**Hand-over after the visit to a builder of robot grippers for sheet metal**

They need a vacuum suction cup for robots that load and unload presses. It goes on their own tools, and they also sell it as a spare through their web shop. They expect 20,000 a year. Spares travel loose in a bag, and most returns are ones that arrived incomplete or were put together wrongly.

**What it fits**
- A G1/4 male stud with 12 mm of thread. The stud's sealing ring bears on the cup's top face, and its air passage is 4 mm.
- Fitters use a 17 mm spanner and up to 10 N m.
- Cups sit at 50 mm centres and must not touch, even under vacuum.
- Height at rest is at most 32 mm. Mass is at most 20 g, because the arms are fast.

**What it must do, at 0.75 bar below atmosphere on dry sheet**
- Carry 3.4 kg in a straight, slow lift, and not let go below 68 N.
- Hold 62 N sideways, with no weight hanging.
- Make up 8 mm of height difference between cups, with no extra drive.
- Settle on sheet that slopes 10 degrees in any direction.
- Seal on panels curved to a 35 mm radius.
- Leave no dents in soft aluminium sheet 0.5 mm thick.

Much of the sheet carries a film of press oil, so tell them what the cup loses on it. Panels go on to painting, and nothing from the cup may spoil the paint.

**Price:** the middle of the market. It is a wear part, but a dropped panel stops a line.

**Our side:** we have machining, sheet-metal work and assembly in house, with regular suppliers for castings, plastics, rubber, springs, surface treatment and standard parts.

## Design

## Side load sets the diameter

The payload weighs 3.4 × 9.81 = 33 N, so letting go at 68 N gives a factor of two. At 0.075 N/mm² that needs 68 / 0.075 = 907 mm², a circle of 34 mm.

The side load asks for more. With dry friction of 0.7, 62 N needs 62 / 0.7 = 89 N of pressing force. That is 1,181 mm², or 39 mm across. A 35 mm circle would hold only 72 × 0.7 = 50 N.

I choose a rim of 42.3 mm with its sealing edge at 41.7 mm. That presses with 1,366 × 0.075 = 102 N at the relaxed size. Flattened, the lip spreads to an estimated 44 mm, which clears the neighbouring cup at 50 mm centres.

## Eight millimetres of travel inside 32 mm

| Choice | Options | Result |
|---|---|---|
| Travel | Flat cup | Only the lip flattens, 3.6 mm here: too little |
| | **One fold above the lip** | 9.5 mm of travel, 28.8 mm high |
| | Two folds | Another fold of this size adds 11.7 mm: 40.5 mm high, too tall |
| Port | On top of the bellows | The 17 mm connector over a chamber roof at 15 mm uses all 32 mm before any rubber lies between |
| | **Sunk into the bellows** | 10 mm of the connector lies below the collar's top face |
| Joint | Rubber stretched over a metal nipple | Cheap to replace, but it can arrive in halves, and side load can pry it open |
| | **Rubber bonded to the metal** | One item with nothing to put together |

Outside air supplies the closing force and the rubber is the return spring, so there is no drive, guide or bearing.

## A fold that closes flat and opens round

The cones slope at 45 degrees above and 38 degrees below, with 1.3 mm walls. Of the 9.5 mm stroke, the fold gives 5.9 mm. Collar foot to lip shelf is 11.7 mm, so 5.8 mm remains for the two walls when closed.

The crest is 31.7 mm across and filled inside to a 1.8 mm radius. That makes it 2.4 mm thick, a stiff ring that keeps the fold round when weight pulls it open. The waist wall is 1.8 mm, so that the fold doesn't snap open under load.

## Sealing edge outside, carrying tread inside

One surface can't both wrap a curve and carry shear well, so the lip has two zones.

- **Sealing edge:** a 0.3 mm land on a thin edge that stands 1.2 mm proud of the tread. It touches first and bends round curved work.
- **Tread:** one cone from 23.4 mm diameter out to the sealing edge, so all of it comes to lie on the sheet.

The tread also protects thin panels. For a freely supported disc, stress is about 1.25 p a² / t². Unsupported across 41.7 mm, 0.5 mm sheet would see 1.25 × 0.075 × 20.85² / 0.5² = 163 MPa, enough to dent soft aluminium. With the tread bearing, the open span is 23.4 mm and the stress 51 MPa.

Three ring grooves and 24 radial drains, 1 mm wide and 0.5 mm deep, take oil and air inward. On top, twelve ribs and a round bead stiffen the lip against curling under side load.

## The hub ends the stroke

A rubber hub 17.2 mm across hangs inside the chamber, 9.5 mm above the rim plane. The sheet stops against it. The connector's end backs it through 2.3 mm of rubber.

The relaxed waist is 19.8 mm inside, and vacuum draws it in to an estimated 17.5 mm. The hub should then just pass through and bear on the waist under side load. The gap is only 0.15 mm a side, so this is to be tested, and the hub made narrower if it catches.

With the hub on the sheet, air still needs a path. Eight channels of 1.5 × 1.4 mm give 16.8 mm², against 12.6 mm² in the stud's 4 mm passage. The connector's air bore is 5 mm.

## A port deep enough for the stud

The G1/4 thread is full for 12.5 mm, so the 12 mm stud seats on its ring before it runs out of thread. Below it, a 2.7 mm relief groove lets the threading tool run out.

Tightening at 10 N m clamps with about 10 / (0.2 × 0.01316) = 3,800 N. The boss has least metal at its chamfered top face, 109 mm² between the flats, so it sees 35 MPa, far below the yield of 6061-T6, about 240 MPa. The flats are 16.9 mm apart and reach down to the flange, so the spanner's torque never passes through the rubber.

The bond's mean load is low: 68 N over the flange's side, π × 23 × 4.5 = 325 mm², is 0.2 MPa, where a sound bond holds several. Peel under side load comes on top and is to be tested. A half-round groove keys the rubber against pulling off, and a straight knurl, drawn plain, keys it against turning.

## Materials and making at 20,000 a year

| Piece | Material | Process | What that asks of the shape |
|---|---|---|---|
| Cup body | Nitrile rubber, 60 Shore A | Transfer moulded under vacuum onto the connector | Rounded folds; a waist that stretches over the core; a clean metal ledge to shut on |
| Connector | Aluminium 6061-T6 | Turned from bar, flats milled, tumbled, passivated, primed | Round form, thread relief, rounded buried edges |

Natural rubber swells in press oil, and traces of silicone spoil paint. Nitrile avoids both.

The connector holds 2.8 cm³ of metal: 7.6 g in aluminium, about 22 g in steel. Steel alone would break the 20 g limit. A die casting would still need its thread and sealing face cut, and pores could leak.

The core forms everything inside the body. To come off it, the hot waist stretches from 19.8 mm over a 26.9 mm fold, by 36 per cent.

## From primed metal to a spare in a bag

1. Turn, thread, knurl and mill the connector, then clean it and prime the buried faces, with port and boss masked.
2. Set it on the core and close two slides round the outside. The top plate shuts on the 1.5 mm ledge between boss and flange.
3. Fill and cure, which is the only joining step.
4. Strip, trim, inspect the rim, and test for leaks on a smooth plate.

The hose ends at the customer's holder, and the cup has no cables. A worn cup is unscrewed by its flats and replaced whole.

## Check against the brief

- **Height, mass, spacing:** met at 28.8 mm of 32 mm and about 15 g of 20 g. The spacing is met at rest with 42.3 mm; the spread to 44 mm under vacuum is to be confirmed.
- **Height difference:** met at pick-up, before weight hangs on the cup: 9.5 mm against 8 mm. How cups at unlike heights then share the weight is to be worked out.
- **Stud thread and spanner:** met, with 12.5 mm of thread for 12 mm and flats of 16.9 mm for 17 mm.
- **Seal on the top face:** to be tested. The flats leave a closed ring only (16.9 − 13.4) / 2 = 1.75 mm wide, so a wide sealing ring would overhang it. For such a ring the flats must start below the top face.
- **68 N and 3.4 kg:** to be tested. I estimate release at about 70 N, because the lip draws inward and loses area. The margin is thin. At 5 m/s² the factor falls to 70 / (3.4 × 14.8) = 1.4. A falling panel can hurt someone, so moves that fast are rated on the required 68 N, at 68 / (2 × 14.8) = 2.3 kg a cup.
- **62 N sideways:** to be tested. Friction allows 102 × 0.7 = 71 N, but the sheet may shift about 4 mm.
- **10 degree slope:** the fold has room, since its crest moves 15.85 × sin 10° = 2.8 mm of the 5.9 mm available. Sealing is to be tested.
- **35 mm radius:** to be tested. The sealing edge must follow a drop of 35 − √(35² − 20.85²) = 6.9 mm; if it leaks, the lip must be thinner.
- **Dents:** missed on fully annealed pure aluminium, which yields at about 30 MPa, so the 51 MPa would mark it. Would the customer lift such sheet at 0.25 bar, with 17 MPa in it and release at about 23 N, so at most 0.9 × 23 / (2 × 14.8) = 0.7 kg a cup in fast lifts on oil? Whether the tread still lies flat at that vacuum is to be tested: on the sealing edge alone the sheet would see 163 / 3 = 54 MPa. If the tread stays clear, the edge must stand less proud of it. Other soft grades are to be tested.
- **Oil:** nitrile withstands it. Release may come up to a tenth sooner, which is below 68 N, and side grip falls with friction. Oily sheet has a lower rating: a tenth off both payloads, rounded down to 3.0 kg slow and 2.0 kg fast. Handbook friction of about 0.1 would leave only (102 − 20) × 0.1 = 8 N sideways with 2.0 kg hanging, which needs 10 N at 5 m/s². So the side rating must be measured on their oiled sheet, and until then the fast payload holds for straight lifts only.
- **Paint:** to be tested. Nitrile brings no silicone, but the mould release must be free of it too, and the cup's print on a panel must take paint.
- **Arriving complete:** met, one bonded item. Lip recovery after posting is to be tested.
- **Wear:** not shown. Picks until lip, fold or bond fails must be counted before we name a replacement interval.
- **Price:** not costed. It needs the moulder's quote and our machining cost before release.

The main open point is height under load. The hub stays on the sheet up to an estimated 18 N. Heavier work draws the fold open, about 7.6 mm at full payload. I must ask the customer whether their presses can take that and the 4 mm of side shift; if not, each panel needs more cups. Work that must keep its height should stay below 1.8 kg a cup, and below 18 / 14.8 = 1.2 kg in moves at 5 m/s². Rubber at the soft end of its hardness range could open with a snap, so hardness needs checking batch by batch.

The model that follows carries ratings for fast moves, oily sheet and annealed sheet beside the dry, slow ones. With 3.4 kg as the only payload, the factor would fall to 1.4 in fast moves, and to 0.9 × 70 / (3.4 × 14.8) = 1.25 with oil as well. I won't release the cup until the customer has agreed to the lower vacuum for annealed sheet.

design.py (build123d, millimetres) builds the pieces and their assembly, and ends with product, the parts list, where each made piece names the folder of its shop programs. Its other words: bodies: what moves as one, the first standing still; joins: how the copies of a body hold; joints: a tree, each at 0 in the pose drawn; holds_by: the pair that keeps a setting, or hand, or load; order: each copy with the way it comes from, and how far; show: about six seconds of the product at work; flexes: a piece that bends as the hinge; part_of: the larger machine; in_place: wound, tied or threaded where it sits; yearly: how many are made in a year; spec: the ratings, loads, sizes and flows of such a product; turn: leaves its place by turning; tools: tool points with their payload.

FILE: design.py
"""Bellows suction cup, size 40, with a G1/4 female port: a nitrile body vulcanised onto an aluminium connector."""

from math import asin, atan2, cos, hypot, radians, sin, tan

from build123d import *


# Both pieces have their origin on the axis, in the top face of flange and collar.
height = 28.8
boss_h = 7
collar_top = height - boss_h

# Connector
boss_d = 20
boss_chamfer = 1
boss_root_r = 0.2
across_flats = 16.9  # for a 17 mm spanner, DIN 475; the play comes off the flats
flats_angle = -40
flange_d = 23
flange_h = 4.5
key_w = 1.5  # half-round groove that keys the rubber against pulling off
key_z = -1.75
knurl_pitch = 1  # straight knurl RAA, DIN 82, drawn plain: it keys the rubber against turning
knurl_depth = 0.4
knurl_top = key_z - key_w / 2  # the flange is knurled from the groove down
buried_r = 0.4  # keeps the buried edges from cutting the rubber
stub_d = 15.2  # backs the hub
stub_depth = 10  # below the top of the flange
stub_cone = 2.2  # 45 degree cone between stub and flange

# Port: G1/4 female, ISO 228-1, drawn plain at its major diameter; the fitting's ring seals on the top face
thread_d = 13.157
thread_pitch = 1.337
mouth_d = 13.4
core_d = 11.6
thread_depth = 12.5  # full thread all the way, so the 12 mm stud of ISO 1179 seats on its ring
relief_d = 13.4  # the thread runs out into this groove
relief_w = 2.7  # two pitches
port_depth = thread_depth + relief_w  # to a flat floor
air_bore_d = 5

# Cup body, outside; heights count from the plane of the rim
collar_d = 26
collar_foot = 17
neck_r = 1
crest_d = 31.7
crest_top = 11.5
crest_foot = 10.1
crest_ledge = 0.3
ledge_r = 0.3
edge_r = 0.1  # on the top of collar and rim, and on the band of the crest
upper_slope = 45
lower_slope = 38  # underside of the fold
waist_r = 1.2
shelf_d = 28.5
shelf_z = 5.3
rim_d = 42.3
rim_h = 1.5
bead_d = 38.7
bead_r = 0.9
ribs = 12
rib_w = 2.1
rib_edge_r = 0.5
rib_sink = 0.04  # a rib's ends run just under the faces that they blend into

# Cup body, inside
wall = 1.3  # of both cones: thin enough for the fold to stack lower than the hub
waist_wall = 1.8  # stiffens the waist, so that the fold doesn't snap open under a load
fold_r = 1.8  # fills the crest to a stiff ring, which keeps the fold round when a load draws it open
roof_z = 15
roof_r = 0.5
root_z = 3.6  # underside of the lip at its root
root_r = 0.8
tread_knee_d = 23.4  # the tread is one cone from here to the sealing edge, so all of it comes to lie on the work
seal_land = 0.3
seal_w = 1  # the sealing edge stands proud of the tread and is thin, so it wraps curved work
seal_h = 1.2
seal_blend_r = 1
tread_rings = (25, 29.5, 34)  # grooves that collect the oil
drains = 24
groove_w = 1
groove_depth = 0.5
drain_dip = 0.1  # the drains run out into the hollow behind the sealing edge
stroke = 9.5  # the work meets the hub there
fold_travel = stroke - root_z  # the fold's share of the stroke; the lip's flattening gives the rest
tilt = 12  # each way
hub_d = 17.2  # just passes the waist, which the vacuum draws in to 17.5, and bears on it in shear
hub_bore_d = 6.5
hub_edge_r = 0.5
hub_channels = 8
channel_w = 1.5
channel_depth = 1.4  # the channels pass 17 mm2 with the hub on the work

rim_plane = Plane.XY.offset(-collar_top)
meridian = Plane(origin=rim_plane.origin, x_dir=(1, 0, 0), z_dir=(0, -1, 0))

# Corners of the bellows: where its cones meet, as (radius, height)
upper_rise, lower_rise = tan(radians(upper_slope)), tan(radians(lower_slope))
cone_r = crest_d / 2 - crest_ledge
neck_in = ((collar_foot - crest_top) / upper_rise - (cone_r - collar_d / 2)) / 2
neck = (collar_d / 2 - neck_in, collar_foot - neck_in * upper_rise)
waist = (cone_r - (crest_foot - shelf_z) / lower_rise, shelf_z)
waist_centre = (waist[0] + waist_r / tan(radians(lower_slope / 2)), shelf_z + waist_r)
throat_r = waist_centre[0] - waist_r - waist_wall
upper_inside = crest_top - wall / cos(radians(upper_slope))
lower_inside = crest_foot + wall / cos(radians(lower_slope))
fold_in = (lower_inside - upper_inside) / (upper_rise + lower_rise)
fold = (cone_r - fold_in, upper_inside + fold_in * upper_rise)
throat = (throat_r, lower_inside - (cone_r - throat_r) * lower_rise)
roof = (cone_r - (roof_z - upper_inside) / upper_rise, roof_z)

# The lip's upper cone and its tread
lip_rise = (shelf_z - rim_h) / (rim_d / 2 - shelf_d / 2)
bead = (bead_d / 2, rim_h + (rim_d - bead_d) / 2 * lip_rise)
seal_r = rim_d / 2 - seal_land
tread_r = seal_r - seal_w
tread_rise = (root_z - seal_h) / (tread_r - tread_knee_d / 2)


def tread_z(r):
    """Height of the tread at radius r."""
    return min(root_z, seal_h + (tread_r - r) * tread_rise)


def outline(corners):
    """A closed face through (radius, height) corners; a third number rounds that corner."""
    with BuildSketch() as sketch:
        with BuildLine():
            Polyline(*[corner[:2] for corner in corners], close=True)
        make_face()
        for r, z, size in (corner for corner in corners if len(corner) == 3):
            fillet(sketch.vertices().sort_by_distance((r, z, 0))[0], size)
    return sketch.sketch


def connector_section():
    """Half section of the connector's outside, with the keying groove."""
    flange_r, stub_r = flange_d / 2, stub_d / 2
    turned = outline([
        (0, boss_h), (boss_d / 2 - boss_chamfer, boss_h), (boss_d / 2, boss_h - boss_chamfer), (boss_d / 2, 0, boss_root_r),
        (flange_r, 0), (flange_r, -flange_h, buried_r), (stub_r + stub_cone, -flange_h, buried_r),
        (stub_r, -flange_h - stub_cone, buried_r), (stub_r, -stub_depth, buried_r), (0, -stub_depth),
    ])
    with BuildSketch() as section:
        add(turned)
        with Locations((flange_r, key_z)):
            Circle(key_w / 2, mode=Mode.SUBTRACT)
    return section.sketch


def make_connector():
    section = connector_section()
    thread_foot, floor = boss_h - thread_depth, boss_h - port_depth
    port = outline([
        (0, boss_h), (mouth_d / 2, boss_h), (thread_d / 2, boss_h - (mouth_d - thread_d) / 2),
        (thread_d / 2, thread_foot), (relief_d / 2, thread_foot), (relief_d / 2, floor), (0, floor),
    ])
    with BuildPart() as connector:
        with BuildSketch(Plane.XZ):
            add(section)
            add(port, mode=Mode.SUBTRACT)
        revolve(axis=Axis.Z)
        Hole(air_bore_d / 2)
        # Spanner flats, down to the flange
        with BuildSketch(Plane.YZ):
            with Locations((-(across_flats + boss_d) / 2, boss_h), ((across_flats + boss_d) / 2, boss_h)):
                RectangleRounded(boss_d, 2 * boss_h, boss_root_r)
        extrude(amount=flange_d / 2, both=True, mode=Mode.SUBTRACT)
    return connector.part


def rib_form():
    """One rib along +X: it rises out of the lip's cone at the shelf and runs into the top of the bead."""
    root = (shelf_d / 2, shelf_z - rib_sink)
    run, fall = bead[0] - root[0], root[1] - bead[1]
    slope = atan2(fall, run) - asin((bead_r - rib_sink) / hypot(run, fall))
    length = hypot(run, fall) * cos(atan2(fall, run) - slope)
    start = Plane(origin=meridian.from_local_coords(root), x_dir=(0, 1, 0), z_dir=(cos(slope), 0, -sin(slope)))
    with BuildPart() as rib:
        with BuildSketch(start) as section:
            Rectangle(rib_w, 2 * bead_r, align=(Align.CENTER, Align.MAX))
            fillet(section.vertices().group_by(Axis.Y)[-1], rib_edge_r)
        extrude(amount=length)
    return rib.part


def outer_form():
    """The body's outer form, solid: collar, fold, waist and lip with its bead and ribs."""
    section = outline([
        (0, collar_top), (collar_d / 2, collar_top, edge_r), (collar_d / 2, collar_foot, neck_r), (*neck, neck_r),
        (cone_r, crest_top, ledge_r), (crest_d / 2, crest_top, edge_r), (crest_d / 2, crest_foot, edge_r), (cone_r, crest_foot, ledge_r),
        (*waist, waist_r), (shelf_d / 2, shelf_z), (rim_d / 2, rim_h, edge_r), (rim_d / 2, 0), (0, 0),
    ])
    rib = rib_form()
    with BuildPart() as blank:
        with BuildSketch(meridian):
            add(section)
            with Locations(bead):
                Circle(bead_r)
        revolve(axis=Axis.Z)
        with PolarLocations(0, ribs):
            add(rib)
    return blank.part


def inner_room():
    """The room inside the body: under the lip, in the fold and round the hub, with the tread's grooves and the hub's channels."""
    stub_z = collar_top - stub_depth
    section = outline([
        (0, 0), (seal_r, 0), (tread_r, seal_h, seal_blend_r), (tread_knee_d / 2, root_z), (throat_r, root_z, root_r),
        (*throat, waist_r + wall), (*fold, fold_r),
        (*roof, roof_r), (hub_d / 2, roof_z, roof_r), (hub_d / 2, stroke, hub_edge_r), (hub_bore_d / 2, stroke, hub_edge_r),
        (hub_bore_d / 2, stub_z), (0, stub_z),
    ])
    floor = [(r, tread_z(r) + groove_depth) for r in (throat_r - wall, tread_knee_d / 2, (tread_rings[-1] + groove_w) / 2)]
    tread = outline([*floor, (tread_r, seal_h - drain_dip), (tread_r, 0), (throat_r - wall, 0)])
    with BuildPart() as grooves:
        with BuildSketch(rim_plane):
            for ring_d in reversed(tread_rings):
                Circle((ring_d + groove_w) / 2)
                Circle((ring_d - groove_w) / 2, mode=Mode.SUBTRACT)
            with PolarLocations(seal_r / 2, drains):
                Rectangle(seal_r, groove_w)
        extrude(amount=shelf_z)
        with BuildSketch(meridian):
            add(tread)
        revolve(axis=Axis.Z, mode=Mode.INTERSECT)
    with BuildPart() as chamber:
        with BuildSketch(meridian):
            add(section)
        revolve(axis=Axis.Z)
        add(grooves.part)
        with BuildSketch(rim_plane.offset(stroke + channel_depth)):
            with PolarLocations(throat_r / 2, hub_channels):
                Rectangle(throat_r, channel_w)
        extrude(amount=-2 * channel_depth)
    return chamber.part


def make_cup_body():
    blank, chamber, seat = outer_form(), inner_room(), connector_section()
    with BuildPart() as body:
        add(blank)
        add(chamber, mode=Mode.SUBTRACT)
        # Room of the connector, which stands in the mould
        with BuildSketch(Plane.XZ):
            add(seat)
        revolve(axis=Axis.Z, mode=Mode.SUBTRACT)
    return body.part


if __name__ == "__main__":
    cup_body, connector = make_cup_body(), make_connector()
    assembly = Compound(children=[
        Location((0, 0, collar_top)) * cup_body,  # Cup body-1
        Location((0, 0, collar_top), (0, 0, flats_angle)) * connector,  # Connector-1
    ])

# No supply rails, drives or cables: the pressure of the outside air folds the bellows, and the rubber is its own return spring.
# Air goes from the tread's grooves through the waist, the hub's channels and the air bore to the port.
# Unless marked otherwise, the ratings need 0.75 bar of vacuum and dry sheet (friction 0.7): the cup then presses on with 115 N and lets go at about 70 N.
# At 0.6 bar it lets go at about 58 N, and on oily sheet up to a tenth sooner.
# The hub stays on the work up to 18 N. More weight draws the fold open, 7.6 mm at the payload; it stays round, and closes again.
vacuum_bar = 0.75
pull_off_n = 68
shear_n = 62  # with no weight hanging; the work shifts 4 mm, and 1.6 mm under half of it
payload_kg = 3.4  # half the pull-off force, for a straight, slow lift; at 5 m/s2 the margin is 1.4
payload_fast_kg = 2.3  # keeps the factor of two at up to 5 m/s2
payload_oily_kg = 3.0  # oily sheet, for a straight, slow lift
payload_oily_fast_kg = 2.0  # oily sheet at up to 5 m/s2, for straight lifts only until the side grip on oil is measured
annealed_bar = 0.25  # for fully annealed aluminium sheet, which 0.75 bar would dent; the customer has yet to agree to it
payload_annealed_kg = 0.7  # at that vacuum, for straight lifts at up to 5 m/s2, oily sheet included

product = {
    "name": "Bellows suction cup 40, G1/4 female",
    "yearly": 20000,
    "pieces": {
        "Cup body": {"folder": "cup_body", "material": "rubber NBR", "finish": "black rubber"},  # 60 Shore A
        "Connector": {"folder": "connector", "material": "aluminium 6061-T6", "finish": "aluminium"},
    },
    "bodies": {"lip": ["Cup body-1"], "connector": ["Connector-1"]},
    # The rubber bonds to the connector's primed faces in the cure, and is keyed by the groove and the knurl
    "joins": [["Cup body-1", "Connector-1", "overmould"]],
    # The bellows has no guide: it tilts in every direction, gives in shear and twist, and the lip is meant to wrap a radius of 35 mm, which is to be tested.
    "joints": [{
        "name": "bellows", "type": "turn-slide", "on": "lip", "moves": "connector", "flexes": "Cup body-1", "holds_by": "load",
        "at": [0, 0, waist_centre[1]], "axis": [0, 0, -1], "about": [0, 1, 0], "range": {"slide": [0, stroke], "turn": [-tilt, tilt]},
    }],
    "tools": [{"on": "Cup body-1", "at": [0, 0, 0], "payload_kg": payload_kg}],
    # The body is moulded and cured round the connector
    "order": [{"put": ["Connector-1"]}, {"put": ["Cup body-1"], "in_place": "poured"}],
    "show": [
        {"move": {"bellows.turn": tilt}, "seconds": 1.2},
        {"move": {"bellows.turn": -tilt}, "seconds": 1.2},
        {"move": {"bellows.turn": 0}, "seconds": 0.6},
        {"move": {"bellows.slide": fold_travel}, "seconds": 1},
        {"move": {"bellows.slide": fold_travel}, "seconds": 1},
        {"move": {"bellows.slide": 0}, "seconds": 1},
    ],
    "part_of": "vacuum gripper of a sheet-handling robot",
    "spec": {
        "size": [rim_d, rim_d, height],
        "grams": 15,
        "mates": [["Connector-1", "G1/4"]],
        "loads": [
            {"on": "Connector-1", "newtons": pull_off_n, "way": [0, 0, 1], "at": [0, 0, height]},
            {"on": "Connector-1", "newtons": shear_n, "way": [1, 0, 0], "at": [0, 0, collar_top]},
        ],
        "flows": [{"of": "air", "bar": -vacuum_bar, "in": [0, 0, 1], "out": [0, 0, height - 1], "bore": 4.4}],
    },
}
